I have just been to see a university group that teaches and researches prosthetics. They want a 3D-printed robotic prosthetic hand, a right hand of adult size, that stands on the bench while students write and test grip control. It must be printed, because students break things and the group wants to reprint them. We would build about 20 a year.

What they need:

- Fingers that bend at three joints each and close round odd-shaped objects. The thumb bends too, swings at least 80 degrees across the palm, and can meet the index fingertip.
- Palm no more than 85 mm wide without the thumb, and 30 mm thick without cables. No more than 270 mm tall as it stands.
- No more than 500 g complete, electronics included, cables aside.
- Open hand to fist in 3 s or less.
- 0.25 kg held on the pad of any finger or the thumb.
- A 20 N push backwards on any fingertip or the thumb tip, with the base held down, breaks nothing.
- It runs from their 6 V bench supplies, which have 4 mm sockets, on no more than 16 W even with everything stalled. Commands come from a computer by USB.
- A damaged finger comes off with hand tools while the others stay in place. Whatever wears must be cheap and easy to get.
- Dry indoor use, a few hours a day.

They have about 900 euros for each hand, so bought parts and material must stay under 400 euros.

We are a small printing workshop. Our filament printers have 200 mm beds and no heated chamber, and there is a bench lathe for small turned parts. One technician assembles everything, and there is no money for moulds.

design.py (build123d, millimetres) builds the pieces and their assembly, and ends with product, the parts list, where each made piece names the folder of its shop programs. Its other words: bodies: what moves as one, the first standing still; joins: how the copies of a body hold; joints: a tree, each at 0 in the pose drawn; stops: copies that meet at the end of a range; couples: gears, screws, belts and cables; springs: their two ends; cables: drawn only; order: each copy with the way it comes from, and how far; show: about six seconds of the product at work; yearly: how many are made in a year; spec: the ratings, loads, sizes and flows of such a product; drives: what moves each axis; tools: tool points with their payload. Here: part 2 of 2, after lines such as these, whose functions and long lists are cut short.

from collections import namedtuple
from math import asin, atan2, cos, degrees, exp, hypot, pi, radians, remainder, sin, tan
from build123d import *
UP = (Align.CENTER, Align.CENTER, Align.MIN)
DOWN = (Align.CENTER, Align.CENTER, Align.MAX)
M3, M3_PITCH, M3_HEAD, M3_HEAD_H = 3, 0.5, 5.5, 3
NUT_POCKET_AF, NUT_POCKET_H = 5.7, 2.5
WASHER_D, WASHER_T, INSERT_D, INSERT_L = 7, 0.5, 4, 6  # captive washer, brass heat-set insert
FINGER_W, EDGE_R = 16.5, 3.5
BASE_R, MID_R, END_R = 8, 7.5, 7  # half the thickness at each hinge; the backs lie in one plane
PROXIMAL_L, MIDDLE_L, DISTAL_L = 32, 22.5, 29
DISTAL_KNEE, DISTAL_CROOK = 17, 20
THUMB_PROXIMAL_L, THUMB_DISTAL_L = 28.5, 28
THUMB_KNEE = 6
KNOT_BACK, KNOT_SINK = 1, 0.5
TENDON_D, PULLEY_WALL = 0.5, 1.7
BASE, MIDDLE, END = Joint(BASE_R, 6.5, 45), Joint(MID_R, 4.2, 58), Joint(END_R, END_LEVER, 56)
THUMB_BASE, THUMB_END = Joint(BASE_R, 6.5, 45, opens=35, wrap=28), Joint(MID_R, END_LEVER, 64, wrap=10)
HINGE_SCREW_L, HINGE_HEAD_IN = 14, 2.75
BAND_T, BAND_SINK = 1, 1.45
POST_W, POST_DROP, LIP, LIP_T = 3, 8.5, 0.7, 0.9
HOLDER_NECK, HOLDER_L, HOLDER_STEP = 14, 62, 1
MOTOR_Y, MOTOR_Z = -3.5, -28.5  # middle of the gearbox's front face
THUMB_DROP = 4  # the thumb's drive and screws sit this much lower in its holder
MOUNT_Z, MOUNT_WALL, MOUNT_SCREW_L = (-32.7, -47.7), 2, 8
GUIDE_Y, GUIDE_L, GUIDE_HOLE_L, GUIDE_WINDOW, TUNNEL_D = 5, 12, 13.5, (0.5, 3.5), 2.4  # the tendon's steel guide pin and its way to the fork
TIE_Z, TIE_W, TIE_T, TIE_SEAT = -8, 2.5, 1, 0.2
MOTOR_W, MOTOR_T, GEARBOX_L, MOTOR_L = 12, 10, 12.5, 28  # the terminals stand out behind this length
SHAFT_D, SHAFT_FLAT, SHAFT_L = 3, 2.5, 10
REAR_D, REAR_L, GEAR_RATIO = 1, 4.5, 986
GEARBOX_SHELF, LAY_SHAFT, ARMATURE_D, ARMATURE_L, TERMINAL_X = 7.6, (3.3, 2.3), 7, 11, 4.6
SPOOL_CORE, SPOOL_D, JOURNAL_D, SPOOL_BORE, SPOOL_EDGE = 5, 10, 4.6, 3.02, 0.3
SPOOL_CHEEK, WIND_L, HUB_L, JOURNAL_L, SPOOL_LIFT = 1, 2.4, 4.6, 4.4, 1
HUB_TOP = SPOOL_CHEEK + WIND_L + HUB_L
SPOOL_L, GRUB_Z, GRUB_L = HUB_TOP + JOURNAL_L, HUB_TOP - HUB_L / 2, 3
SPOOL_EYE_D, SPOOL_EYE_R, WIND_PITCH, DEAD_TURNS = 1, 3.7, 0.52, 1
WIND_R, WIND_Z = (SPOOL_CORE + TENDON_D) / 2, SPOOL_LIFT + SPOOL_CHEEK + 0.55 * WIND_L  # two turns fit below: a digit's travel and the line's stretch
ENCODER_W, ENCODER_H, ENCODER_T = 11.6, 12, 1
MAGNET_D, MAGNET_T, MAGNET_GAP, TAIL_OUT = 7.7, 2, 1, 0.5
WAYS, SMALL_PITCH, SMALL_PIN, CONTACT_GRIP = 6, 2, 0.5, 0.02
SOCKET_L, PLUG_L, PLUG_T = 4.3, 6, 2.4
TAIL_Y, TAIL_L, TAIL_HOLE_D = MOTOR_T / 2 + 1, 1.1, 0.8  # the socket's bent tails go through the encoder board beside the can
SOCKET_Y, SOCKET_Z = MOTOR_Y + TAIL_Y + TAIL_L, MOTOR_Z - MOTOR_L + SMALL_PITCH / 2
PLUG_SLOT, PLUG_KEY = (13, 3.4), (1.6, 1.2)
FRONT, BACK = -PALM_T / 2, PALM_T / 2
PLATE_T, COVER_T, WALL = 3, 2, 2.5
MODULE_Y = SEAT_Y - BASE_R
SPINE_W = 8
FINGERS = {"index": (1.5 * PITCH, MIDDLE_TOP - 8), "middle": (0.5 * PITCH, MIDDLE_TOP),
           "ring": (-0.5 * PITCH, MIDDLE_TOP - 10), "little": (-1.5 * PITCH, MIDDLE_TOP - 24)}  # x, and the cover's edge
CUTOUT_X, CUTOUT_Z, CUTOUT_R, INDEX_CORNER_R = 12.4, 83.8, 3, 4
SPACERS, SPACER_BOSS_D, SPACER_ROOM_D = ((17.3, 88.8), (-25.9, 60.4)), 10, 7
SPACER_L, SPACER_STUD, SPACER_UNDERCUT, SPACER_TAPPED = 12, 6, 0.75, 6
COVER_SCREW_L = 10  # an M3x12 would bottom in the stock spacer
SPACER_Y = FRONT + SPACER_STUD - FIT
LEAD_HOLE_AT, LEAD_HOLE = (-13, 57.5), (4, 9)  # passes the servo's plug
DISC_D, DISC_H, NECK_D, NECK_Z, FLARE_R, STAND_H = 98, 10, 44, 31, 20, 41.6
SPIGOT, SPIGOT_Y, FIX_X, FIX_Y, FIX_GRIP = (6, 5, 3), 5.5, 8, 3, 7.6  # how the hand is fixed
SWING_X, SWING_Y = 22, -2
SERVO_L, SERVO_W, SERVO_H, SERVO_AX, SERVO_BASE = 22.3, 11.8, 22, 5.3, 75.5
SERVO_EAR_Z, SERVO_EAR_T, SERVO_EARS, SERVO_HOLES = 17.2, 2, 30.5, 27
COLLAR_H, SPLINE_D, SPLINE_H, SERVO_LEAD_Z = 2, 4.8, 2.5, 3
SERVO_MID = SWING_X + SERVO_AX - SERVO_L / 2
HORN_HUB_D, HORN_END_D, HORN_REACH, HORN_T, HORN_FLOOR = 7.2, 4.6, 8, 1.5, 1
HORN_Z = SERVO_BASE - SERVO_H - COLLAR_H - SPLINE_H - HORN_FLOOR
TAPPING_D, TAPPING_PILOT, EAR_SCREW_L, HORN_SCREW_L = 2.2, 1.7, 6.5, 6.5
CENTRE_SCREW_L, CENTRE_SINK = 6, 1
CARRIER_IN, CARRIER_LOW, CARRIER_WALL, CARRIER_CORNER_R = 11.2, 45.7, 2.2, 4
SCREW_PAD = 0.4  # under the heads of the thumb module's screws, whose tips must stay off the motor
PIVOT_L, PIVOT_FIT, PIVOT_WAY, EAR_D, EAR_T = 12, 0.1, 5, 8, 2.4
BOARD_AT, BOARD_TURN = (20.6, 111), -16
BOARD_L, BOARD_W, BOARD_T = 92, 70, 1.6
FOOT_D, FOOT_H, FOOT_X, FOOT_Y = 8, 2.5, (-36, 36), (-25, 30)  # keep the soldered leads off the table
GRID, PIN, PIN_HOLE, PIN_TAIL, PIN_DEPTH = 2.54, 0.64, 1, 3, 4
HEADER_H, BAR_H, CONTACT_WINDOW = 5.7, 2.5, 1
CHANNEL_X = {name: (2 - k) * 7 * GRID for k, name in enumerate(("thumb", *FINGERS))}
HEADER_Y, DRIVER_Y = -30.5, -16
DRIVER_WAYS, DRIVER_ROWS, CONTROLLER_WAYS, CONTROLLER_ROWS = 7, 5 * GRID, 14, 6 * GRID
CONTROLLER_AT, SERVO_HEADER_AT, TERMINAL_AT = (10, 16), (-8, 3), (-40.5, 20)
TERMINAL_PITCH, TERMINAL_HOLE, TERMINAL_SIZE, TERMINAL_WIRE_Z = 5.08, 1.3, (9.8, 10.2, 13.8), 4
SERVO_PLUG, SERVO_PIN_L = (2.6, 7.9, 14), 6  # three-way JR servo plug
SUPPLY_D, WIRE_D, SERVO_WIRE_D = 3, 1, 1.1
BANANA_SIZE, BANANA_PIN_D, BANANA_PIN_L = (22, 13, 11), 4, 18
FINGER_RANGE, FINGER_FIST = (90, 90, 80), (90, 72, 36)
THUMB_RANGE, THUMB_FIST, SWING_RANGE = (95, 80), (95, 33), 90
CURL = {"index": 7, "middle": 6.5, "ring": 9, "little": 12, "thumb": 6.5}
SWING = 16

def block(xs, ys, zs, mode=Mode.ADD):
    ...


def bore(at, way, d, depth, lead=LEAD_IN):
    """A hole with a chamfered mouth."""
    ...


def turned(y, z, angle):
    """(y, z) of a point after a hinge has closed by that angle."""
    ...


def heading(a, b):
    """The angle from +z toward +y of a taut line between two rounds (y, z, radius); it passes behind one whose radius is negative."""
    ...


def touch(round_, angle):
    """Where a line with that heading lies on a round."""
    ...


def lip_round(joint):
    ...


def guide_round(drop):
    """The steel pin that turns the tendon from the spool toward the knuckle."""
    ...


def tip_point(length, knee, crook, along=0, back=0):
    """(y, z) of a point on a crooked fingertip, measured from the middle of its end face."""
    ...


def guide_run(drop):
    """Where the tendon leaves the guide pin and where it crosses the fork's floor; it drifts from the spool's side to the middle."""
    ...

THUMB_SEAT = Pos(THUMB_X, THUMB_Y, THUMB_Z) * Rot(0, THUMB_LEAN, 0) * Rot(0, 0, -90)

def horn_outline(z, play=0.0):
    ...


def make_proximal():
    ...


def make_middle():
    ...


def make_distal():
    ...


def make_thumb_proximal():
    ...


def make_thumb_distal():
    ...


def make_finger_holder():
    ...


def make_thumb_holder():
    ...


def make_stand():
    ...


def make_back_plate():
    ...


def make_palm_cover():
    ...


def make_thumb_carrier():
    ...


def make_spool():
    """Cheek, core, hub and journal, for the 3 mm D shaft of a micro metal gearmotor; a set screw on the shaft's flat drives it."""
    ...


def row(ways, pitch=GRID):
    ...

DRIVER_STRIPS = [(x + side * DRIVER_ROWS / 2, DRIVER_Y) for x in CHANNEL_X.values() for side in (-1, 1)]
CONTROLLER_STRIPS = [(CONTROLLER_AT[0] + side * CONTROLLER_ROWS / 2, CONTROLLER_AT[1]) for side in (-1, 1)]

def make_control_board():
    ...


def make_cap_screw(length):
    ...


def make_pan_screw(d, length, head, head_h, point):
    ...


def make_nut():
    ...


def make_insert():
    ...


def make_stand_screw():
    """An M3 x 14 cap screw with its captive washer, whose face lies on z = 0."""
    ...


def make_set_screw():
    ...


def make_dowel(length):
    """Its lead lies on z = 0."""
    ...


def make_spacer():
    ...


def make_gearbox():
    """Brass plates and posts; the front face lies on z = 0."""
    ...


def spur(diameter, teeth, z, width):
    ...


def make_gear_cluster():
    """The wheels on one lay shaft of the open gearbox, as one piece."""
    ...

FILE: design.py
def make_motor_can():
    with BuildPart() as can:
        with BuildSketch(Plane.XY.offset(-GEARBOX_L)):
            Circle(MOTOR_W / 2)
            Rectangle(MOTOR_W, MOTOR_T, mode=Mode.INTERSECT)
        extrude(amount=GEARBOX_L - MOTOR_L)
        with Locations((0, 0, -MOTOR_L)):
            Cylinder(2, ENCODER_T, align=DOWN)
            with Locations((-TERMINAL_X, 0), (TERMINAL_X, 0)):
                Box(0.4, 1.5, ENCODER_T + TAIL_OUT, align=DOWN)
        bore((0, 0, -GEARBOX_L), (0, 0, -1), REAR_D + 0.06, MOTOR_L, 0)
        bore((0, 0, -GEARBOX_L - 1), (0, 0, -1), ARMATURE_D + 0.5, ARMATURE_L + 1, 0)
    return can.part


def make_output_shaft():
    with BuildPart() as shaft:
        Cylinder(SHAFT_D / 2, SHAFT_L, align=UP)
        block((-SHAFT_D, SHAFT_D), (SHAFT_FLAT - SHAFT_D / 2, SHAFT_D), (SPOOL_LIFT, SHAFT_L), Mode.SUBTRACT)
        Cylinder(SHAFT_D / 2, 2, align=DOWN)
        Cylinder(1, GEARBOX_SHELF + 1, align=DOWN)
        spur(6.8, 27, -1.1, 2.9)
    return shaft.part


def make_rotor():
    with BuildPart() as rotor:
        with Locations((0, 0, -MOTOR_L - REAR_L)):
            Cylinder(REAR_D / 2, REAR_L + MOTOR_L - GEARBOX_SHELF - 1.5, align=UP)
        with Locations((0, 0, -GEARBOX_L - 1.5)):
            Cylinder(ARMATURE_D / 2, ARMATURE_L, align=DOWN)
        spur(2.6, 12, -GEARBOX_SHELF - 1.5, 2.2)
    return rotor.part


def make_encoder_board():
    """Hall encoder board on the motor's terminals, with its two sensors."""
    back = -MOTOR_L - ENCODER_T
    with BuildPart() as board:
        block((-ENCODER_W / 2, ENCODER_W / 2), (-MOTOR_T / 2 + 0.2, ENCODER_H - MOTOR_T / 2), (back, -MOTOR_L))
        with Locations((0, 0, back)):
            Cylinder(2.1, ENCODER_T, align=UP, mode=Mode.SUBTRACT)
            with Locations((-TERMINAL_X, 0), (TERMINAL_X, 0)):
                Box(0.5, 1.6, ENCODER_T, align=UP, mode=Mode.SUBTRACT)
            with Locations(*[(u, TAIL_Y) for u in row(WAYS, SMALL_PITCH)]):
                Cylinder(TAIL_HOLE_D / 2, ENCODER_T, align=UP, mode=Mode.SUBTRACT)
            with Locations((-2.6, -3.2), (2.6, -3.2)):
                Box(2.6, 1.4, 0.7, align=DOWN)
    return board.part


def make_magnet_disc():
    with BuildPart() as disc:
        with Locations((0, 0, -MOTOR_L - ENCODER_T - MAGNET_GAP)):
            Cylinder(MAGNET_D / 2, MAGNET_T, align=DOWN)
            Cylinder(REAR_D / 2 - 0.01, MAGNET_T, align=DOWN, mode=Mode.SUBTRACT)
    return disc.part


def make_encoder_socket():
    """Six ways at 2 mm pitch, opening toward +y, with their tails bent down behind."""
    with BuildPart() as socket:
        block((-WAYS * SMALL_PITCH / 2, WAYS * SMALL_PITCH / 2), (0, SOCKET_L), (-SMALL_PITCH / 2, SMALL_PITCH / 2))
        with Locations(*[(u, SOCKET_L, 0) for u in row(WAYS, SMALL_PITCH)]):
            Box(SMALL_PIN - CONTACT_GRIP, 2 * (SOCKET_L - 0.6), SMALL_PIN - CONTACT_GRIP, mode=Mode.SUBTRACT)
        with Locations(*[(u, -TAIL_L, SMALL_PIN / 2) for u in row(WAYS, SMALL_PITCH)]):
            Box(SMALL_PIN, TAIL_L, SMALL_PIN, align=(Align.CENTER, Align.MIN, Align.MAX))
            Box(SMALL_PIN, SMALL_PIN, (SMALL_PIN + SMALL_PITCH) / 2 + ENCODER_T + TAIL_OUT, align=DOWN)
    return socket.part


def make_motor_plug():
    with BuildPart() as plug:
        block((-WAYS * SMALL_PITCH / 2, WAYS * SMALL_PITCH / 2), (0, PLUG_L), (-PLUG_T / 2, PLUG_T / 2))
        block((-PLUG_KEY[0] / 2, PLUG_KEY[0] / 2), (BASE_R - SOCKET_Y - SOCKET_L, PLUG_L), (0, PLUG_T / 2 + PLUG_KEY[1]))
        with Locations(*[(u, 0, 0) for u in row(WAYS, SMALL_PITCH)]):
            Box(SMALL_PIN, 2 * (SOCKET_L - 1), SMALL_PIN)
    return plug.part


def make_servo_case():
    """Its base lies on z = 0, and the output points down."""
    mid = SERVO_MID - SWING_X
    with BuildPart() as case:
        with BuildSketch():
            with Locations((mid, 0)):
                RectangleRounded(SERVO_L, SERVO_W, 0.8)
        extrude(amount=-SERVO_H)
        with BuildSketch(Plane.XY.offset(-SERVO_EAR_Z)):
            with Locations((mid, 0)):
                RectangleRounded(SERVO_EARS, SERVO_W, 3)
                with Locations((-SERVO_HOLES / 2, 0), (SERVO_HOLES / 2, 0)):
                    Circle(TAPPING_D / 2 + 0.1, mode=Mode.SUBTRACT)
        extrude(amount=-SERVO_EAR_T)
        with Locations((0, 0, -SERVO_H)):
            Cylinder(SERVO_AX - 0.1, COLLAR_H, align=DOWN)
            with Locations((-SERVO_AX - 1, 0)):
                Cylinder(2.8, COLLAR_H, align=DOWN)
        bore((0, 0, -SERVO_H - COLLAR_H), (0, 0, 1), SPLINE_D + 0.06, 4, 0)
    return case.part


def make_servo_output():
    end = -SERVO_H - COLLAR_H - SPLINE_H
    with BuildPart() as output:
        with Locations((0, 0, end)):
            Cylinder(SPLINE_D / 2, SPLINE_H + 3.9, align=UP)
        with Locations((0, 0, end)):
            with PolarLocations(SPLINE_D / 2, 21):
                Box(0.5, 0.3, SPLINE_H - 0.2, align=UP, mode=Mode.SUBTRACT)
        bore((0, 0, end), (0, 0, 1), 2, 5, 0)
    return output.part


def make_servo_horn():
    hub = HORN_FLOOR + SPLINE_H - 0.3
    with BuildPart() as horn:
        extrude(horn_outline(0), HORN_T)
        Cylinder(HORN_HUB_D / 2, hub, align=UP)
        bore((0, 0, hub), (0, 0, -1), SPLINE_D, hub - HORN_FLOOR, 0)
        with Locations((0, 0, HORN_FLOOR)):
            with PolarLocations(SPLINE_D / 2, 21):
                Box(0.4, 0.24, hub - HORN_FLOOR, align=UP)
        bore((0, 0, 0), (0, 0, 1), 2.2, HORN_FLOOR, 0)
        bore((HORN_REACH, 0, 0), (0, 0, 1), TAPPING_PILOT, HORN_T, 0)
    return horn.part


def make_return_band(joint, angle):
    """As fitted on its two posts, about the hinge, with the joint that many degrees off its stop."""
    back = joint.r - BAND_SINK
    with BuildPart() as band:
        with BuildSketch(Plane.XY, mode=Mode.PRIVATE) as strands:
            with Locations(*[(side * (POST_W + BAND_T) / 2, back) for side in (-1, 1)]):
                Rectangle(BAND_T, BAND_T)
        extrude(strands.sketch, -POST_DROP)
        revolve(strands.sketch, Axis.X, angle)
        for end, way in ((Plane.XZ.shift_origin((0, 0, -POST_DROP)), Align.MAX), (Plane.XZ.rotated((angle, 0, 0)), Align.MIN)):
            with BuildSketch(end.offset(-back)):
                Circle(POST_W / 2 + BAND_T)
                Circle(POST_W / 2, mode=Mode.SUBTRACT)
                Rectangle(2 * POST_W, POST_W, align=(Align.CENTER, way), mode=Mode.INTERSECT)
            extrude(amount=BAND_T / 2, both=True)
    return band.part


def make_tendon_knot():
    with BuildPart() as knot:
        with Locations((0, 0, 0.55)):
            Torus(0.85, 0.55)
        with Locations(Location((0.1, 0, 1), (25, 20, 0))):
            Torus(0.6, 0.4)
    return knot.part


def make_cable_tie():
    with BuildPart() as tie:
        with BuildSketch():
            RectangleRounded(FINGER_W + 2 * (TIE_T - TIE_SEAT), 2 * (BASE_R + TIE_T - TIE_SEAT), EDGE_R + TIE_T - TIE_SEAT)
            RectangleRounded(FINGER_W - 2 * TIE_SEAT, 2 * (BASE_R - TIE_SEAT), EDGE_R - TIE_SEAT, mode=Mode.SUBTRACT)
        extrude(amount=TIE_W / 2, both=True)
        block((-FINGER_W / 2 - 3.6, -FINGER_W / 2), (-0.5, 4.5), (-2.35, 2.35))
    return tie.part


def break_grooves(ways, height):
    """The notches between the ways of a strip."""
    with Locations(*[(u, side * GRID / 2, 0) for u in row(ways - 1) for side in (-1, 1)]):
        Box(0.5, 0.5, height, rotation=(0, 0, 45), align=UP, mode=Mode.SUBTRACT)


def make_socket_strip(ways, keyed=False):
    """A low socket at 2.54 mm pitch, standing on z = 0."""
    with BuildPart() as strip:
        Box(ways * GRID, GRID - 0.04, HEADER_H, align=UP)
        if keyed:
            break_grooves(ways, HEADER_H)
            block((-ways * GRID / 2 - 0.8, -ways * GRID / 2), (-0.8, 0.8), (0, HEADER_H + BAR_H))
            with Locations(*[(u, -GRID / 2, z) for u in row(ways) for z in (0, HEADER_H - CONTACT_WINDOW)]):  # each way's pin shows at its foot and its mouth
                Box(CONTACT_WINDOW, GRID - PIN, CONTACT_WINDOW, align=UP, mode=Mode.SUBTRACT)
        with Locations(*[(u, 0, 0) for u in row(ways)]):
            Box(PIN, PIN, PIN_TAIL, align=DOWN)
        with Locations(*[(u, 0, HEADER_H) for u in row(ways)]):
            Box(PIN - CONTACT_GRIP, PIN - CONTACT_GRIP, PIN_DEPTH + 0.5, align=DOWN, mode=Mode.SUBTRACT)
    return strip.part


def make_board_plug(ways):
    """Its nose meets the socket's end post if it is turned round."""
    with BuildPart() as plug:
        Box(ways * GRID, GRID - 0.04, BAR_H, align=UP)
        break_grooves(ways, BAR_H)
        block((ways * GRID / 2, ways * GRID / 2 + 0.8), (-0.8, 0.8), (0, BAR_H))
        with Locations(*[(u, 0, 0) for u in row(ways)]):
            Box(PIN, PIN, PIN_DEPTH, align=DOWN)
    return plug.part


def make_servo_header():
    """Three 2.54 mm pins along y, standing on z = 0."""
    with BuildPart() as header:
        Box(GRID, 3 * GRID, BAR_H, align=UP)
        with Locations(*[(0, v, -PIN_TAIL) for v in row(3)]):
            Box(PIN, PIN, PIN_TAIL + BAR_H + SERVO_PIN_L, align=UP)
    return header.part


def make_servo_plug():
    """Plus is the middle contact, so turning it round does no harm."""
    with BuildPart() as plug:
        Box(*SERVO_PLUG, align=UP)
        chamfer(plug.edges().filter_by(Axis.Z).group_by(Axis.X)[-1], 0.6)
        with Locations(*[(0, v, 0) for v in row(3)]):
            Box(PIN - CONTACT_GRIP, PIN - CONTACT_GRIP, SERVO_PIN_L + 1, align=UP, mode=Mode.SUBTRACT)
    return plug.part


def make_module(ways, rows, chip, usb=False):
    """A small board on two rows of pins, which run along y."""
    with BuildPart() as module:
        with Locations((-rows / 2, 0), (rows / 2, 0)):
            Box(GRID - 0.04, ways * GRID, BAR_H, align=UP)
            with Locations(*[(0, v) for v in row(ways)]):
                Box(PIN, PIN, PIN_DEPTH, align=DOWN)
        with Locations((0, 0, BAR_H)):
            Box(rows + GRID, ways * GRID, BOARD_T, align=UP)
        with Locations((0, 0, BAR_H + BOARD_T)):
            Box(chip, chip, 1, align=UP)
            if usb:
                with Locations((0, ways * GRID / 2 - 2, 0)):
                    Box(7.5, 5.5, 2.6, align=UP)
                    with Locations((0, 1, 0.35)):
                        Box(6.9, 4, 1.9, align=UP, mode=Mode.SUBTRACT)
    return module.part


def make_terminal_block():
    """Two poles along y; the wires come in from -x."""
    with BuildPart() as terminal:
        Box(*TERMINAL_SIZE, align=UP)
        chamfer(terminal.edges().filter_by(Axis.Y).group_by(Axis.Z)[-1], 2)
        for v in row(2, TERMINAL_PITCH):
            with Locations((0, v, 0)):
                Cylinder(0.5, PIN_TAIL, align=DOWN)
            bore((-TERMINAL_SIZE[0] / 2, v, TERMINAL_WIRE_Z), (1, 0, 0), SUPPLY_D + 0.4, 6, 0)
            bore((0, v, TERMINAL_SIZE[2]), (0, 0, -1), 3.6, 2, 0)
    return terminal.part


def make_banana_body():
    length, width, height = BANANA_SIZE
    with BuildPart() as body:
        Box(length, width, height)
        fillet(body.edges(), 2)
        with Locations(*[(u, side * width / 2, 0) for u in row(4, 3) for side in (-1, 1)]):
            Box(1, 1.2, height, mode=Mode.SUBTRACT)
        bore((length / 2, 0, 0), (-1, 0, 0), BANANA_PIN_D, length / 2, 0)
        bore((-length / 2, 0, 0), (1, 0, 0), SUPPLY_D + 0.4, length / 2, 0)
    return body.part


def make_banana_pin():
    with BuildPart() as pin:
        Cylinder(BANANA_PIN_D / 2, BANANA_SIZE[0] / 2 + BANANA_PIN_L, rotation=(0, 90, 0), align=UP)
        fillet(pin.edges().group_by(Axis.X)[-1], 1.5)
    return pin.part


def make_foot():
    with BuildPart() as foot:
        Cylinder(FOOT_D / 2, FOOT_H, align=DOWN)
        fillet(foot.edges().group_by(Axis.Z)[0], 0.8)
    return foot.part


# ---------------------------------------------------------------- where everything stands
def at(frame, *point):
    return list((frame * Pos(*point)).position)


def way(frame, *direction):
    return list(Vector(at(frame, *direction)) - frame.position)


def facing(point, z, x=None):
    return Location(Plane(point, x_dir=x, z_dir=z))


CARRIER = Pos(SWING_X, SWING_Y, 0) * Rot(0, 0, -SWING)
SERVO = Pos(SWING_X, SWING_Y, SERVO_BASE)
MODULES = {name: Pos(x, MODULE_Y, top + HOLDER_NECK) for name, (x, top) in FINGERS.items()} | {"thumb": CARRIER * THUMB_SEAT}
DROP = {name: THUMB_DROP if name == "thumb" else 0 for name in MODULES}
MOTORS = {name: module * Pos(0, MOTOR_Y, MOTOR_Z - DROP[name]) for name, module in MODULES.items()}
SOCKETS = {name: module * Pos(0, SOCKET_Y, SOCKET_Z - DROP[name]) for name, module in MODULES.items()}
BOARD = Pos(*BOARD_AT, FOOT_H) * Rot(0, 0, BOARD_TURN)
BOARD_TOP = BOARD * Pos(0, 0, BOARD_T)
BANANAS = {"red": Pos(-161, 231, BANANA_SIZE[2] / 2) * Rot(0, 0, 82), "black": Pos(-178, 207, BANANA_SIZE[2] / 2) * Rot(0, 0, 92)}


class Hinge:
    """One joint of a digit: its two bodies and pieces, and their frames at the bolt. Its angles count from the stop."""

    def __init__(self, digit, name, inner, outer, band, fixed, joint, length, angle, full, fist):
        self.digit, self.name, self.joint, self.length, self.angle, self.full, self.fist = digit, f"{digit} {name}", joint, length, angle, full, fist
        (self.on, self.fork), (self.moves, self.piece), self.band = inner, outer, band
        self.fixed, self.turned = fixed, fixed * Rot(angle - joint.opens, 0, 0)
        self.hooks = at(fixed, 0, joint.r - BAND_SINK, -POST_DROP), at(fixed * Rot(angle, 0, 0), 0, joint.r - BAND_SINK, 0)


def hinges_of(digit, n):
    if digit == "thumb":
        inner, ranges, fist = ("thumb carrier", "Thumb holder-1"), THUMB_RANGE, THUMB_FIST
        links = [("base", "proximal", "Thumb proximal phalanx-1", "Thumb base band-1", THUMB_BASE, THUMB_PROXIMAL_L),
                 ("end", "distal", "Thumb distal phalanx-1", "Thumb end band-1", THUMB_END, THUMB_DISTAL_L)]
    else:
        inner, ranges, fist = ("palm", f"Finger holder-{n}"), FINGER_RANGE, FINGER_FIST
        links = [("base", "proximal", f"Proximal phalanx-{n}", f"Return band-{n}", BASE, PROXIMAL_L),
                 ("middle", "intermediate", f"Middle phalanx-{n}", f"Middle band-{n}", MIDDLE, MIDDLE_L),
                 ("end", "distal", f"Distal phalanx-{n}", f"End band-{n}", END, DISTAL_L)]
    chain, share = [], (CURL[digit] + links[0][4].opens) / fist[0]
    for (name, body, piece, band, joint, length), full, closed in zip(links, ranges, fist):
        fixed = chain[-1].turned * Pos(0, chain[-1].joint.r - joint.r, chain[-1].length) if chain else MODULES[digit]
        outer = (f"{digit} {body}", piece)
        chain.append(Hinge(digit, name, inner, outer, band, fixed, joint, length, share * closed, full, closed))
        inner = outer
    return chain


NUMBER = {digit: n for n, digit in enumerate(MODULES, 1)}
DIGITS = {digit: hinges_of(digit, n) for digit, n in NUMBER.items()}
HINGES = [hinge for chain in DIGITS.values() for hinge in chain]


def knot_at(digit):
    """(y, z) of the tendon's knot in its distal phalanx."""
    length, knee, crook = (THUMB_DISTAL_L, THUMB_KNEE, 0) if digit == "thumb" else (DISTAL_L, DISTAL_KNEE, DISTAL_CROOK)
    return tip_point(length, knee, crook, -KNOT_SINK, KNOT_BACK), crook


def tip_of(digit):
    knot, crook = knot_at(digit)
    return DIGITS[digit][-1].turned * Pos(0, *knot) * Rot(crook, 0, 0)


def tendon_run(digit, angles):
    """The taut tendon from the guide pin to the knot, in the module's side view: each round that it wraps, with its body and its headings on and off."""
    chain = DIGITS[digit]
    rounds, axis, bent = [(guide_round(DROP[digit]), chain[0].on)], Vector(0, 0), 0
    for h, after, angle in zip(chain, [*chain[1:], None], angles):
        bent += angle - h.joint.opens
        *lip, radius = lip_round(h.joint)
        lip = axis + turned(*lip, bent)
        rounds += [((axis.X, axis.Y, h.joint.lever), h.moves), ((lip.X, lip.Y, radius), h.moves)]
        axis += turned(*((h.joint.r - after.joint.r, h.length) if after else knot_at(digit)[0]), bent)
    rounds.append(((axis.X, axis.Y, 0), chain[-1].moves))
    while True:
        headings = [pi / 2, heading(rounds[0][0], rounds[1][0])]
        for (a, _), (b, _) in zip(rounds[1:], rounds[2:]):
            headings.append(headings[-1] + remainder(heading(a, b) - headings[-1], 2 * pi))
        run = [(*guide, on, off) for guide, on, off in zip(rounds, headings, [*headings[1:], headings[-1]])]
        lifted = [k for k, (round_, _, on, off) in enumerate(run) if round_[2] * (off - on) < 0]
        if not lifted:
            return run
        del rounds[lifted[0]]


def tendon_length(digit, angles):
    run = tendon_run(digit, angles)
    free = sum((Vector(touch(b[0], b[2])) - touch(a[0], a[3])).length for a, b in zip(run, run[1:]))
    return free + sum(round_[2] * (off - on) for round_, _, on, off in run)


if __name__ == "__main__":
    proximal, middle, distal, finger_holder, spool = make_proximal(), make_middle(), make_distal(), make_finger_holder(), make_spool()
    nut, long_screw, mount_screw, cover_screw = make_nut(), make_cap_screw(HINGE_SCREW_L), make_cap_screw(MOUNT_SCREW_L), make_cap_screw(COVER_SCREW_L)
    ear_screw, spacer, knot = make_pan_screw(TAPPING_D, EAR_SCREW_L, 4.2, 1.8, 1.7), make_spacer(), make_tendon_knot()
    gearbox, cluster, can, output_shaft, rotor = make_gearbox(), make_gear_cluster(), make_motor_can(), make_output_shaft(), make_rotor()
    encoder, magnet, encoder_socket, motor_plug = make_encoder_board(), make_magnet_disc(), make_encoder_socket(), make_motor_plug()
    cable_socket, cable_plug, foot, banana_pin = make_socket_strip(WAYS, True), make_board_plug(WAYS), make_foot(), make_banana_pin()
    driver, driver_socket, controller_socket = make_module(DRIVER_WAYS, DRIVER_ROWS, 5), make_socket_strip(DRIVER_WAYS), make_socket_strip(CONTROLLER_WAYS)
    guide_pin, set_screw, insert, stand_screw = make_dowel(GUIDE_L), make_set_screw(), make_insert(), make_stand_screw()
    base_band, middle_band, end_band = (make_return_band(h.joint, h.angle) for h in DIGITS["ring"])
    thumb_base_band, thumb_end_band = (make_return_band(h.joint, h.angle) for h in DIGITS["thumb"])
    assembly = Compound(children=[
        make_stand(),  # Stand-1
        make_back_plate(),  # Back plate-1
        make_palm_cover(),  # Palm cover-1
        CARRIER * make_thumb_carrier(),  # Thumb carrier-1
        *[MODULES[name] * finger_holder for name in FINGERS],  # Finger holder
        *[DIGITS[name][0].turned * proximal for name in FINGERS],  # Proximal phalanx
        *[DIGITS[name][1].turned * middle for name in FINGERS],  # Middle phalanx
        *[DIGITS[name][2].turned * distal for name in FINGERS],  # Distal phalanx
        MODULES["thumb"] * make_thumb_holder(),  # Thumb holder-1
        DIGITS["thumb"][0].turned * make_thumb_proximal(),  # Thumb proximal phalanx-1
        DIGITS["thumb"][1].turned * make_thumb_distal(),  # Thumb distal phalanx-1
        MODULES["thumb"] * Pos(0, 0, TIE_Z) * make_cable_tie(),  # Cable tie-1
        *[h.fixed * facing((HINGE_HEAD_IN - FINGER_W / 2, 0, 0), (-1, 0, 0)) * long_screw for h in HINGES],  # Hinge screw
        *[h.fixed * facing((FINGER_W / 2 - NUT_POCKET_H, 0, 0), (1, 0, 0), (0, 1, 0)) * nut for h in HINGES],  # Hinge nut
        *[DIGITS[name][0].fixed * base_band for name in FINGERS],  # Return band
        *[DIGITS[name][1].fixed * middle_band for name in FINGERS],  # Middle band
        *[DIGITS[name][2].fixed * end_band for name in FINGERS],  # End band
        DIGITS["thumb"][0].fixed * thumb_base_band,  # Thumb base band-1
        DIGITS["thumb"][1].fixed * thumb_end_band,  # Thumb end band-1
        *[module * facing((FINGER_W / 2 - GUIDE_L, *guide_round(DROP[name])[:2]), (1, 0, 0)) * guide_pin for name, module in MODULES.items()],  # Guide pin
        *[tip_of(digit) * knot for digit in DIGITS],  # Tendon knot
        *[motor * Pos(-SPOOL_EYE_R, 0, SPOOL_LIFT + HUB_TOP) * knot for motor in MOTORS.values()],  # Spool knot
        *[motor * gearbox for motor in MOTORS.values()],  # Gearbox
        *[motor * Rot(0, 0, turn) * Pos(*LAY_SHAFT) * cluster for motor in MOTORS.values() for turn in (0, 180)],  # Gear cluster
        *[motor * can for motor in MOTORS.values()],  # Motor
        *[motor * output_shaft for motor in MOTORS.values()],  # Output shaft
        *[motor * rotor for motor in MOTORS.values()],  # Rotor
        *[motor * Pos(0, 0, SPOOL_LIFT) * spool for motor in MOTORS.values()],  # Spool
        *[motor * facing((0, SHAFT_FLAT - SHAFT_D / 2 + GRUB_L, SPOOL_LIFT + GRUB_Z), (0, 1, 0)) * set_screw for motor in MOTORS.values()],  # Spool screw
        *[motor * encoder for motor in MOTORS.values()],  # Encoder board
        *[motor * magnet for motor in MOTORS.values()],  # Magnet disc
        *[socket * encoder_socket for socket in SOCKETS.values()],  # Encoder socket
        *[socket * Pos(0, SOCKET_L, 0) * motor_plug for socket in SOCKETS.values()],  # Motor plug
        *[module * facing((0, BASE_R - MOUNT_WALL, z - DROP[name]), (0, -1, 0), (0, 0, 1)) * nut for name, module in MODULES.items() for z in MOUNT_Z],  # Module nut
        *[module * facing((0, BASE_R + (PLATE_T if name in FINGERS else CARRIER_WALL + SCREW_PAD), z - DROP[name]), (0, 1, 0)) * mount_screw for name, module in MODULES.items() for z in MOUNT_Z],  # Module screw
        SERVO * make_servo_case(),  # Servo case-1
        CARRIER * Pos(0, 0, SERVO_BASE) * make_servo_output(),  # Servo output-1
        CARRIER * Pos(0, 0, HORN_Z) * make_servo_horn(),  # Servo horn-1
        *[facing((SERVO_MID + u, SWING_Y, SERVO_BASE - SERVO_EAR_Z - SERVO_EAR_T), (0, 0, -1)) * ear_screw for u in row(2, SERVO_HOLES)],  # Servo screw
        CARRIER * facing((0, 0, CARRIER_LOW + CENTRE_SINK), (0, 0, -1)) * make_pan_screw(2, CENTRE_SCREW_L, 4, 1.6, 0.3),  # Horn centre screw-1
        CARRIER * facing((HORN_REACH, 0, CARRIER_LOW), (0, 0, -1)) * make_pan_screw(TAPPING_D, HORN_SCREW_L, 4.2, 1.8, 1.7),  # Horn arm screw-1
        SERVO * make_dowel(PIVOT_L),  # Swing pivot pin-1
        *[facing((x, FRONT + NUT_POCKET_H, z), (0, -1, 0), (1, 0, 0)) * nut for x, z in SPACERS],  # Cover nut

        *[facing((x, SPACER_Y, z), (0, 1, 0), (1, 0, 0)) * spacer for x, z in SPACERS],  # Spacer
        *[facing((x, BACK, z), (0, 1, 0)) * cover_screw for x, z in SPACERS],  # Cover screw
        *[facing((x, FIX_Y, STAND_H), (0, 0, -1)) * insert for x in (-FIX_X, FIX_X)],  # Stand insert
        *[facing((x, FIX_Y, STAND_H - FIX_GRIP), (0, 0, -1)) * stand_screw for x in (-FIX_X, FIX_X)],  # Stand screw
        BOARD * make_control_board(),  # Control board-1
        *[BOARD * Pos(x, y, 0) * foot for x in FOOT_X for y in FOOT_Y],  # Board foot
        *[BOARD_TOP * Pos(CHANNEL_X[digit], HEADER_Y) * cable_socket for digit in DIGITS],  # Cable socket
        *[BOARD_TOP * Pos(CHANNEL_X[digit], HEADER_Y, HEADER_H) * cable_plug for digit in DIGITS],  # Cable plug
        BOARD_TOP * Pos(*SERVO_HEADER_AT) * make_servo_header(),  # Servo header-1
        BOARD_TOP * Pos(*SERVO_HEADER_AT, BAR_H) * make_servo_plug(),  # Servo plug-1
        *[BOARD_TOP * Pos(*place) * Rot(0, 0, 90) * driver_socket for place in DRIVER_STRIPS],  # Driver socket
        *[BOARD_TOP * Pos(x, DRIVER_Y, HEADER_H) * driver for x in CHANNEL_X.values()],  # Motor driver
        *[BOARD_TOP * Pos(*place) * Rot(0, 0, 90) * controller_socket for place in CONTROLLER_STRIPS],  # Controller socket
        BOARD_TOP * Pos(*CONTROLLER_AT, HEADER_H) * make_module(CONTROLLER_WAYS, CONTROLLER_ROWS, 10, usb=True),  # Controller-1
        BOARD_TOP * Pos(*TERMINAL_AT) * make_terminal_block(),  # Supply terminal-1
        BANANAS["red"] * make_banana_body(),  # Red plug-1
        BANANAS["black"] * make_banana_body(),  # Black plug-1
        *[place * banana_pin for place in BANANAS.values()],  # Plug pin
    ])


# ---------------------------------------------------------------- the product
PURPLE, BLUE = "#43234f plastic", "#3f6f9f plastic"
GEARMOTOR = "micro metal gear motor HP 6 V 1.6 A, 1000:1 spur gearbox, 31 rpm, with rear shaft"
SERVO_UNIT = "digital micro servo 12 g, metal gears, two ball bearings, 6 V, 0.25 N m"
BANANA_PLUG = "banana plug 4 mm, 16 A"


def printed(folder, finish):
    return {"folder": folder, "material": "PETG", "finish": finish}


def bought(name, material, finish, grams, **more):
    return {"bought": name, "material": material, "finish": finish, "grams": grams, **more}


def thread(male, d, pitch, z0, z1):
    return {"male": male, "d": d, "pitch": pitch, "from": [0, 0, z0], "to": [0, 0, z1]}


SPLINE_END = -SERVO_H - COLLAR_H - SPLINE_H
pieces = {
    "Stand": printed("stand", BLUE),
    "Back plate": printed("back_plate", BLUE),
    "Palm cover": printed("palm_cover", BLUE),
    "Thumb carrier": printed("thumb_carrier", BLUE),
    "Finger holder": printed("finger_holder", PURPLE),
    "Proximal phalanx": printed("proximal", PURPLE),
    "Middle phalanx": printed("middle", PURPLE),
    "Distal phalanx": printed("distal", PURPLE),
    "Thumb holder": printed("thumb_holder", PURPLE),
    "Thumb proximal phalanx": printed("thumb_proximal", PURPLE),
    "Thumb distal phalanx": printed("thumb_distal", PURPLE),
    "Spool": {"folder": "spool", "material": "aluminium 6061-T6", "finish": "black anodised aluminium",
              "threads": [{"male": False, "d": M3, "pitch": M3_PITCH, "from": [0, SPOOL_D / 2, GRUB_Z], "to": [0, -SPOOL_D / 2, GRUB_Z]}]},
    "Control board": {"folder": "control_board", "material": "FR4", "finish": "#ddd9b4 plastic"},
    # Screws that serve as axles clamp nothing; a polyamide patch on the thread keeps them where they are set
    "Hinge screw": bought("socket cap screw M3 x 14, 12.9, with locking patch to DIN 267-28", "steel", "steel", 1.1, threads=[thread(True, M3, M3_PITCH, 0, -HINGE_SCREW_L)]),
    **{name: bought("hardened dowel pin 3 m6 x 12, steel, ISO 8734", "hardened steel, 60 HRC", "ground steel", 0.66) for name in ("Swing pivot pin", "Guide pin")},
    "Spool screw": {"bought": "ISO4026 M3x3", "finish": "blackened steel"},
    "Stand insert": {"bought": "INSERT M3x6"},
    "Stand screw": bought("socket cap screw M3 x 14 with captive washer, ISO 10644", "steel", "steel", 1.3, threads=[thread(True, M3, M3_PITCH, 0, WASHER_T - HINGE_SCREW_L)]),
    "Module screw": {"bought": "ISO4762 M3x8", "finish": "blackened steel"},
    "Cover screw": {"bought": "ISO4762 M3x10", "finish": "blackened steel"},
    **{name: {"bought": "ISO4032 M3", "finish": "blackened steel"} for name in ("Hinge nut", "Module nut", "Cover nut")},
    "Servo screw": {"bought": "TAPPING 2.2x6.5"},
    "Horn arm screw": {"bought": "TAPPING 2.2x6.5"},
    "Horn centre screw": {"bought": "ISO7045 M2x6"},
    "Spacer": bought("male-female hexagon standoff M3 x 12 + 6, 5.5 across flats, brass", "brass", "nickel", 2.67,
                     threads=[thread(True, M3, M3_PITCH, -SPACER_UNDERCUT, -SPACER_STUD), thread(False, M3, M3_PITCH, SPACER_L, SPACER_L - SPACER_TAPPED)]),
    "Gearbox": bought(GEARMOTOR, "brass", "brass", 2.4),
    "Gear cluster": bought(GEARMOTOR, "steel", "blackened steel", 0.6),
    "Motor": bought(GEARMOTOR, "steel", "zinc steel", 3.9),
    "Output shaft": bought(GEARMOTOR, "steel", "steel", 1.2),
    "Rotor": bought(GEARMOTOR, "steel", "steel", 1.8),
    "Encoder board": bought("two-channel Hall encoder board, 12 counts a turn, 2.7 to 18 V", "FR4", "green plastic", 0.5),
    "Magnet disc": bought("six-pole encoder magnet disc 7.7 x 2", "bonded ferrite", "dark grey plastic", 0.4),
    "Encoder socket": bought("right-angle socket 1x6, 2 mm pitch, 2 A", "pbt", "black plastic", 0.2),
    "Motor plug": bought("keyed cable plug 1x6, 2 mm pitch, 2 A", "pbt", "light grey plastic", 0.4),
    "Servo case": bought(SERVO_UNIT, "pa6, glass-filled", "black plastic", 11),
    "Servo output": bought(SERVO_UNIT, "brass", "brass", 0.7, threads=[thread(False, 2, 0.4, SPLINE_END, SPLINE_END + 5)]),
    "Servo horn": bought("single-arm servo horn, 21 teeth", "pa6", "black plastic", 0.3),
    # Each band's pull is graded like its joint's lever, so that a digit's joints start to close at nearly one tension
    **{name: bought(f"orthodontic elastic band {size}", "rubber NR", "#b9a47c rubber", 0.03)
       for name, size in (("Return band", "3/16 inch, 6 oz"), ("Middle band", "3/16 inch, 4.5 oz"), ("End band", "1/4 inch, 6 oz"),
                          ("Thumb base band", "3/16 inch, 6 oz"), ("Thumb end band", "1/4 inch, 6 oz"))},
    **{name: bought("nylon monofilament fishing line 0.5 mm, 135 N at 25% stretch, double knot", "pa6", "natural white nylon", 0.01) for name in ("Tendon knot", "Spool knot")},
    "Cable tie": bought("cable tie 2.5 x 100, nylon, 80 N", "pa66", "natural white nylon", 0.3, flexible=True),
    "Board foot": bought("self-adhesive nylon foot 8 x 2.5", "pa6", "natural white nylon", 0.15),
    "Cable socket": bought("keyed low pin socket 1x6, 2.54 mm pitch, 5.7 mm high, 3 A", "pbt", "black plastic", 0.4),
    "Cable plug": bought("keyed cable plug 1x6, 2.54 mm pitch, 3 A", "pbt", "black plastic", 0.3),
    "Servo header": bought("pin header, male 1x3, 2.54 mm pitch, 3 A", "pbt", "black plastic", 0.2),
    "Servo plug": bought("JR servo plug, three ways, 3 A", "pbt", "black plastic", 0.4),
    "Driver socket": bought("low pin socket 1x7, 2.54 mm pitch, 5.7 mm high, 3 A", "pbt", "black plastic", 0.45),
    "Controller socket": bought("low pin socket 1x14, 2.54 mm pitch, 5.7 mm high, 3 A", "pbt", "black plastic", 0.9),
    "Motor driver": bought("DRV8876 H-bridge carrier module with adjustable current limit, 4.5 to 37 V, 1.3 A", "FR4", "green plastic", 1.6),
    "Controller": bought("Teensy 3.2 microcontroller module, 72 MHz, 3.3 V, USB, with its VUSB-VIN link cut", "FR4", "green plastic", 4.5),
    "Supply terminal": bought("two-pole screw terminal for boards, 5.08 mm pitch, 15 A", "pa66", "green plastic", 2.5),
    "Red plug": bought(BANANA_PLUG, "pa6", "red plastic", 2.5),
    "Black plug": bought(BANANA_PLUG, "pa6", "black plastic", 2.5),
    "Plug pin": bought(BANANA_PLUG, "brass", "nickel", 2.8),
}


def copies(name, count):
    return [f"{name}-{n}" for n in range(1, count + 1)]


def pair(name, n):
    return [f"{name}-{2 * n - 1}", f"{name}-{2 * n}"]


def put(names, toward, travel):
    return {"put": [names] if isinstance(names, str) else names, "from": list(toward), "travel": travel}


def cable(d, finish, *through):
    return {"d": d, "finish": finish, "through": [list(point) for point in through]}


def waypoint(body, frame, point, heading):
    return body, at(frame, *point), way(frame, *Vector(heading).normalized())


WORLD = Location()
DRIVE_PARTS = ("Gearbox", "Motor", "Encoder board", "Encoder socket", "Motor plug")
bodies = {"palm": [], "thumb carrier": ["Thumb carrier-1", "Thumb holder-1", "Cable tie-1", "Servo output-1", "Servo horn-1", "Horn centre screw-1", "Horn arm screw-1", "Guide pin-5",
                                        *pair("Module nut", 5), *pair("Module screw", 5), *pair("Gear cluster", 5), *[f"{part}-5" for part in DRIVE_PARTS]]}
joints = [{"name": "thumb swing", "type": "hinge", "on": "palm", "moves": "thumb carrier", "at": [SWING_X, SWING_Y, HORN_Z], "axis": [0, 0, -1], "range": [-SWING, SWING_RANGE - SWING]}]
drives = [{"joint": "thumb swing", "by": ["Servo case-1", "Servo output-1"], "rated": 0.1, "peak": 0.25, "speed": 600}]
joins = [["Cable tie-1", "Thumb holder-1", "tie"]]
stops, couples, springs, tendons, module_steps = [], [], [], [], []

for k, h in enumerate(HINGES, 1):
    bodies[h.moves] = [h.piece]
    bodies[h.on] += [f"Hinge screw-{k}", f"Hinge nut-{k}", h.band]
    joints.append({"name": h.name, "type": "hinge", "on": h.on, "moves": h.moves, "at": at(h.fixed), "axis": way(h.fixed, 1, 0, 0), "range": [-h.angle, h.full - h.angle]})
    stops.append({"joint": h.name, "at": -h.angle, "between": [h.piece, h.fork]})
    springs.append({"copy": h.band, "from": [h.on, h.hooks[0]], "to": [h.moves, h.hooks[1]]})

# A gearmotor's gears bear 0.245 N m for a moment, and it is rated at two thirds of that. Its driver chops at 0.29 A, so that a stall
# gives the rated torque and no more: 58 N on the line. It runs free at 186 degrees a second.
# The nylon tendon is the drive's series spring (4.4 N/mm in a finger, 5.2 in the thumb) and its weakest link; no braid may take its place.
# It brakes the rotor at 0.2 N m when a digit closes on something hard at full speed. A digit that is forced open stretches it and comes to
# lie on its stops, from a fist at 0.23 N m at most; if the line is already taut in a grip, the fingertip's knot parts first, at about 100 N.
SPOOL_RATED, SPOOL_SPEED = 0.16, 186
GUIDE_FRICTION, JOURNAL_YIELD = 0.1, 0.95  # nylon on a ground steel pin with silicone grease, and what the spool's seat leaves of its torque
for digit, n in NUMBER.items():
    chain, module, motor = DIGITS[digit], MODULES[digit], MOTORS[digit]
    base, run = chain[0], tendon_run(digit, [h.angle for h in chain])
    travel = tendon_length(digit, [0] * len(chain)) - tendon_length(digit, [h.fist for h in chain])
    spool_ratio = degrees(travel / WIND_R) / base.fist
    # The base joint gets the line's tension on its own lever and no more; that lever is shortest on the pulley
    gain = JOURNAL_YIELD * exp(-GUIDE_FRICTION * (run[0][2] - run[0][3])) * base.joint.lever / WIND_R
    bodies[chain[-1].moves].append(f"Tendon knot-{n}")
    bodies[f"{digit} spool"] = [f"Output shaft-{n}", f"Spool-{n}", f"Spool screw-{n}", f"Spool knot-{n}"]
    bodies[f"{digit} rotor"] = [f"Rotor-{n}", f"Magnet disc-{n}"]
    joints += [{"name": f"{digit} {part}", "type": "hinge", "on": base.on, "moves": f"{digit} {part}", "at": at(motor), "axis": way(motor, 0, 0, -1)} for part in ("spool", "rotor")]
    torque = round(SPOOL_RATED * gain, 2)
    drives.append({"joint": base.name, "by": [f"Gearbox-{n}", f"Output shaft-{n}"], "rated": torque, "peak": torque, "speed": round(SPOOL_SPEED / spool_ratio)})
    # One tendon fixes only the sum of a digit's angles, so it wraps what it meets; here they keep the ratio that levers and bands give an empty hand
    couples += [{"follows": h.name, "drive": base.name, "ratio": h.fist / base.fist, "cable": True} for h in chain[1:]]
    couples += [{"follows": f"{digit} spool", "drive": base.name, "ratio": spool_ratio, "cable": True},
                {"follows": f"{digit} rotor", "drive": f"{digit} spool", "ratio": -GEAR_RATIO, "between": [f"Rotor-{n}", f"Output shaft-{n}"], "unit": True}]
    joins += [[f"Guide pin-{n}", base.fork, "press"], [f"Magnet disc-{n}", f"Rotor-{n}", "press"],
              [f"Encoder board-{n}", f"Motor-{n}", "solder"], [f"Encoder socket-{n}", f"Encoder board-{n}", "solder"], [f"Motor plug-{n}", f"Encoder socket-{n}", "press"],
              [f"Cable socket-{n}", "Control board-1", "solder"], [f"Cable plug-{n}", f"Cable socket-{n}", "press"]]

    line = [waypoint(f"{digit} spool", motor, (-SPOOL_EYE_R, 0, SPOOL_LIFT + HUB_TOP + z), (0, 0, -1)) for z in (0.3, 0.2 - HUB_L)]
    line += [waypoint(f"{digit} spool", motor, (WIND_R * cos(radians(a)), WIND_R * sin(radians(a)), WIND_Z - WIND_PITCH * a / 360), (-sin(radians(a)), cos(radians(a)), 0))
             for a in range(-135 - 360 * DEAD_TURNS, 0, 90)]
    line += [waypoint(base.on, motor, (WIND_R, 0, WIND_Z), (0, 1, 0))]
    (pin, _, on, off), (leaves, floor) = run[0], guide_run(DROP[digit])
    line += [waypoint(base.on, module, (x, *touch(pin, a)), (0, sin(a), cos(a))) for x, a in ((0.8 * WIND_R, on), (0.7 * WIND_R, (on + off) / 2), (leaves.X, off))]
    line.append(waypoint(base.on, module, floor, floor - leaves))
    for round_, body, on, off in run[1:-1]:
        line += [waypoint(body, module, (0, *touch(round_, a)), (0, sin(a), cos(a))) for a in ([(on + off) / 2, off] if round_[2] > 0 else [off])]
    line.append((chain[-1].moves, at(tip_of(digit), 0, 0, 0.3), way(module, 0, sin(run[-1][2]), cos(run[-1][2]))))
    tendons.append(cable(TENDON_D, "natural white nylon", *line))

    palm_side, back, up, down = way(module, 0, -1, 0), way(module, 0, 1, 0), way(module, 0, 0, 1), way(module, 0, 0, -1)
    # The bands are stretched over their posts, and the tendon is threaded before its motor is seated
    steps = [{"put": [base.fork]}, put(f"Guide pin-{n}", way(module, 1, 0, 0), 14)]
    for h in chain:
        k = HINGES.index(h) + 1
        steps += [put(h.piece, way(h.turned, 0, 0, 1), 20), put(f"Hinge nut-{k}", way(module, 1, 0, 0), 6), put(f"Hinge screw-{k}", way(module, -1, 0, 0), 20),
                  {"put": [h.band], "in_place": "opened"}]
    # The motor lies loose between its pocket's flats and ledges until the palm cover, or the thumb's carrier, shuts it in
    steps += [put(pair("Module nut", n), palm_side, 18), put(f"@{digit} drive", palm_side, 20), {"put": [f"Tendon knot-{n}"], "in_place": "tied"}]
    if digit == "thumb":
        steps.append({"put": ["Cable tie-1"], "in_place": "tied"})
    module_steps += [{"group": f"{digit} encoder", "steps": [{"put": [f"Encoder board-{n}"]}, put(f"Encoder socket-{n}", up, 5)]},
                     {"group": f"{digit} drive", "steps": [{"put": [*[f"{part}-{n}" for part in ("Gearbox", "Motor", "Output shaft", "Rotor")], *pair("Gear cluster", n)]},
                                                           put(f"@{digit} encoder", down, 10), put(f"Magnet disc-{n}", down, 6), put(f"Spool-{n}", up, 12),
                                                           put(f"Spool screw-{n}", back, 6), {"put": [f"Spool knot-{n}"], "in_place": "tied"}]},
                     {"group": f"{digit} module", "steps": steps}]

joins += [[name, "Control board-1", "solder"] for name in ("Servo header-1", "Supply terminal-1", *copies("Driver socket", 10), *copies("Controller socket", 2))]
joins += [[f"Motor driver-{n}", socket, "press"] for n in NUMBER.values() for socket in pair("Driver socket", n)]
joins += [["Controller-1", socket, "press"] for socket in copies("Controller socket", 2)]
joins += [[foot, "Control board-1", "glue"] for foot in copies("Board foot", 4)]
joins += [["Servo plug-1", "Servo header-1", "press"]]

Y, Z = Vector(0, 1, 0), Vector(0, 0, 1)
thumb_back = way(MODULES["thumb"], 0, 1, 0)
order = [
    *module_steps,
    {"group": "cover", "steps": [{"put": ["Palm cover-1"]}, put(copies("Cover nut", 2), -Y, 6), put(copies("Spacer", 2), Y, 10)]},
    {"group": "hand", "steps": [
        {"put": ["Back plate-1"]}, put(copies("Stand insert", 2), -Z, 10),
        put(["Servo case-1", "Servo output-1"], -Y, 20), put(copies("Servo screw", 2), -Z, 25),
        put("Servo horn-1", -Z, 4), put("Thumb carrier-1", way(CARRIER, 1, 0, 0), 30),
        put(["Horn centre screw-1", "Horn arm screw-1"], -Z, 10), put("Swing pivot pin-1", Z, 70),
        *[put(f"@{name} module", -Y, 25) for name in FINGERS], put(copies("Module screw", 8), Y, 12),
        put("@thumb module", way(MODULES["thumb"], 0, 0, 1), 55), put(pair("Module screw", 5), thumb_back, 12),
        put("@cover", -Y, 25), put(copies("Cover screw", 2), Y, 16)]},
    {"group": "controls", "steps": [
        {"put": ["Control board-1"]},
        put(["Servo header-1", "Supply terminal-1", *copies("Cable socket", 5), *copies("Driver socket", 10), *copies("Controller socket", 2)], Z, 8),
        put(["Controller-1", *copies("Motor driver", 5)], Z, 8), put(copies("Board foot", 4), -Z, 5)]},
    {"put": ["Stand-1"]}, put("@hand", Z, 20), put(copies("Stand screw", 2), -Z, 55),
    put("@controls", Y, 30), put(copies("Motor plug", 4), Y, 12), put("Motor plug-5", thumb_back, 12),
    put(["Servo plug-1", *copies("Cable plug", 5)], Z, 8), put(["Red plug-1", "Plug pin-1"], Z, 20), put(["Black plug-1", "Plug pin-2"], Z, 20),
]


def ribbon(digit):
    """Six wires from a module's plug, out of the back of the hand, to its socket on the board."""
    plug, header = SOCKETS[digit] * Pos(0, SOCKET_L + PLUG_L, 0), BOARD_TOP * Pos(CHANNEL_X[digit], HEADER_Y, HEADER_H + BAR_H)
    body, wires = DIGITS[digit][0].on, []
    colours = ("#6b3a22", "#c0281e", "#e07820", "#e0c830", "#2f9e5a", "#2f6fc0")
    for colour, near, flat, far in zip(colours, row(WAYS, SMALL_PITCH), row(WAYS, 1.1), row(WAYS)):
        if digit == "thumb":
            # The loop behind the palm pays out as the thumb swings
            middle = [waypoint(body, plug, (flat, 7.5, -1.7 - flat * 0.4), (0, 1, -0.5)),
                      waypoint("palm", WORLD, (74 - flat * 0.7, -4, 41 - flat * 1.1), (0, 1, -0.3)),
                      waypoint("palm", WORLD, (56, 20, 41 - flat), (-1, 0.6, 0.1)),
                      waypoint("palm", WORLD, (18, 26, 52 - flat), (-1, 0.4, 0.2)),
                      waypoint("palm", WORLD, (4, 42, 52 - flat), (0, 1, -0.1)),
                      waypoint("palm", WORLD, (22, 56, 48 - flat), (1, 0.2, 0)),
                      waypoint("palm", header, (flat - 4, -6, 32), (0.6, 0.8, -0.8))]
        else:
            start, end = plug.position, header.position
            middle = [waypoint("palm", plug, (flat, 10, 0), (0, 1, 0)),
                      waypoint("palm", WORLD, ((start.X + 2 * end.X) / 3 + flat, end.Y - 16, start.Z - 22), (0, 0.6, -1))]
        wires.append(cable(WIRE_D, f"{colour} plastic", waypoint(body, plug, (near, 0, 0), (0, 1, 0)), *middle,
                           waypoint("palm", header, (flat, 0, 14), (0, 0, -1)), waypoint("palm", header, (far, 0, 0), (0, 0, -1))))
    return wires


def servo_lead():
    """Out through the housing's gap, across the servo, down inside the heel, out at the back and round to the board."""
    plug, wires = BOARD_TOP * Pos(*SERVO_HEADER_AT, BAR_H + SERVO_PLUG[2]), []
    end, z, face = SWING_X + SERVO_AX, SERVO_BASE - SERVO_LEAD_Z, SWING_Y - SERVO_W / 2 - 0.7
    for colour, u, pin in zip(("#5a3020", "#c0281e", "#e8873a"), row(3, SERVO_WIRE_D), row(3)):
        way_out = [((end, SWING_Y + 0.4, z + u), (1, 0, 0)), ((end + 3.5, (SWING_Y + 0.4 + face) / 2, z + u), (0, -1, 0)), ((end, face, z - 0.6 + u), (-1, 0, -0.4)),
                   ((CUTOUT_X, face, 63.5 + u), (-1, 0, -0.55)), ((2 - SPINE_W, face, LEAD_HOLE_AT[1] + u), (-1, 0, 0)), ((LEAD_HOLE_AT[0], 0, LEAD_HOLE_AT[1] + u), (0, 1, 0)),
                   ((LEAD_HOLE_AT[0], BACK + 1, LEAD_HOLE_AT[1] + u), (0, 1, 0)), ((-23, 22, 36 + u), (-0.7, 0.1, -0.8)), ((-40 + u * 0.6, 25, 18 - u * 0.6), (-1, 0.2, -0.7)),
                   ((-55, 32 + u, 11), (-1, 0.4, 0.1)), ((-63, 45 + u, 22), (0, 0.7, 1)), ((-61, 70 + u, 40), (0.3, 1, 0.5)), ((-46, 100 + u, 44), (1, 0.8, -0.1))]
        wires.append(cable(SERVO_WIRE_D, f"{colour} plastic", *[waypoint("palm", WORLD, *point) for point in way_out],
                           waypoint("palm", plug, (-14, u, 18), (1, 0, -0.5)), waypoint("palm", plug, (0, pin, 0), (0, 0, -1))))
    return wires


def supply_lead(colour, pole, *table):
    terminal = BOARD_TOP * Pos(TERMINAL_AT[0], TERMINAL_AT[1] + pole * TERMINAL_PITCH / 2, TERMINAL_WIRE_Z)
    return cable(SUPPLY_D, f"{colour} plastic", waypoint("palm", terminal, (0.5, 0, 0), (-1, 0, 0)), waypoint("palm", terminal, (-8, 0, 0), (-1, 0, 0)),
                 *[waypoint("palm", WORLD, *point) for point in table],
                 waypoint("palm", BANANAS[colour], (-BANANA_SIZE[0] / 2 - 2, 0, 0), (1, 0, 0)), waypoint("palm", BANANAS[colour], (0, 0, 0), (1, 0, 0)))


LYING = SUPPLY_D / 2 + 0.1
# Supply rails
#   6 V, 2.6 A at most: bench supply, banana plugs, 1.5 mm2 red and black leads, terminal J7, 4 A fuse F1, which D3 blows if the plugs are swapped.
#   Motor rail 6 V, 2.45 A with everything stalled: behind Q1, which stop switch SW1 turns off; it feeds drivers A1 to A5 and the servo.
#   Logic 3.3 V, 0.15 A: through diode D1 and regulator U1 to controller A6, converter U2, the encoders, the drivers' inputs and header J8.
#   U1 is that rail's only source: the VUSB-VIN link under A6 is cut before it is plugged in, so its USB port carries data and no power, either way.
# Loads and sensors
#   Thumb, index, middle, ring, little gearmotor: 1.3 A drivers A1 to A5, which chop at the 0.29 A that R3 to R7 set, sockets J1 to J5, two wires of that digit's ribbon.
#   Their currents: each driver's CS output to U2, which A6 reads over I2C to set the grip and to find where a tendon is just taut. The five FAULT outputs share an input of A6.
#   Their encoders: 3.3 V, ground and two channels to A6 on the ribbon's other four wires.
#   Thumb servo (1 A stalled): motor rail, ground and a pulse from A6 at J6, on its three-wire lead.
#   The wearer's two muscle sensors, which are no part of the hand, plug into J8 and are read by U2.
cables = [
    *tendons, *[wire for digit in DIGITS for wire in ribbon(digit)], *servo_lead(),
    supply_lead("red", -1, ((-90, 152, 4), (-1, -0.15, 0)), ((-120, 110, LYING), (-0.3, -1, 0)), ((-143, 77, LYING), (-1, -0.1, 0)), ((-166, 120, LYING), (-0.1, 1, 0)), ((-165, 180, LYING), (0.05, 1, 0))),
    supply_lead("black", 1, ((-85, 163, 7), (-1, 0, 0)), ((-116, 140, 7), (-0.4, -1, 0)), ((-130, 95, 5), (-0.5, -1, 0)), ((-155, 81, 5), (-1, 0.1, 0)), ((-177, 115, LYING), (-0.1, 1, 0)), ((-178, 165, LYING), (-0.1, 1, 0))),
]


def grasp(thumb_swing, thumb, *fingers):
    return {"thumb swing": thumb_swing - SWING, **{f"{digit} base": angle - CURL[digit] for digit, angle in zip(("thumb", *FINGERS), (thumb, *fingers))}}


product = {
    "name": "Printed tendon hand on its stand",
    "yearly": 20,
    "pieces": pieces,
    "bodies": bodies,
    "joins": joins,
    "joints": joints,
    "stops": stops,
    "couples": couples,
    "springs": springs,
    "drives": drives,
    "tools": [{"on": chain[-1].piece, "at": at(tip_of(digit), 0, -3, -4), "payload_kg": 0.25} for digit, chain in DIGITS.items()],
    "cables": cables,
    "order": order,
    "show": [
        {"move": grasp(0, -34, 0, 0, 0, 0), "seconds": 0.7},
        {"move": grasp(86, -34, 22, 15, 10, 5), "seconds": 0.6},
        {"move": grasp(86, -30, 47, 25, 18, 12), "seconds": 0.7},
        {"move": grasp(86, -34, 30, 25, 25, 25), "seconds": 0.5},
        {"move": grasp(0, -34, 30, 40, 50, 60), "seconds": 0.9},
        {"move": grasp(0, 14, 88, 88, 88, 88), "seconds": 1.4},
        {"move": grasp(SWING, *[CURL[digit] for digit in ("thumb", *FINGERS)]), "seconds": 1.9},
    ],
    "spec": {"grams": 425, "volts": 6, "watts": 16,
             # A push of 20 N bends the middle finger back against its stops, or the thumb against its tendon, which stretches
             # until the thumb too lies on its stops; the line then pulls 31 N, or 0.09 N m at the gears
             "loads": [{"on": DIGITS[digit][-1].piece, "newtons": 20, "way": way(MODULES[digit], 0, 1, 0), "at": at(tip_of(digit), 0, -3, -4)} for digit in ("middle", "thumb")]},
}
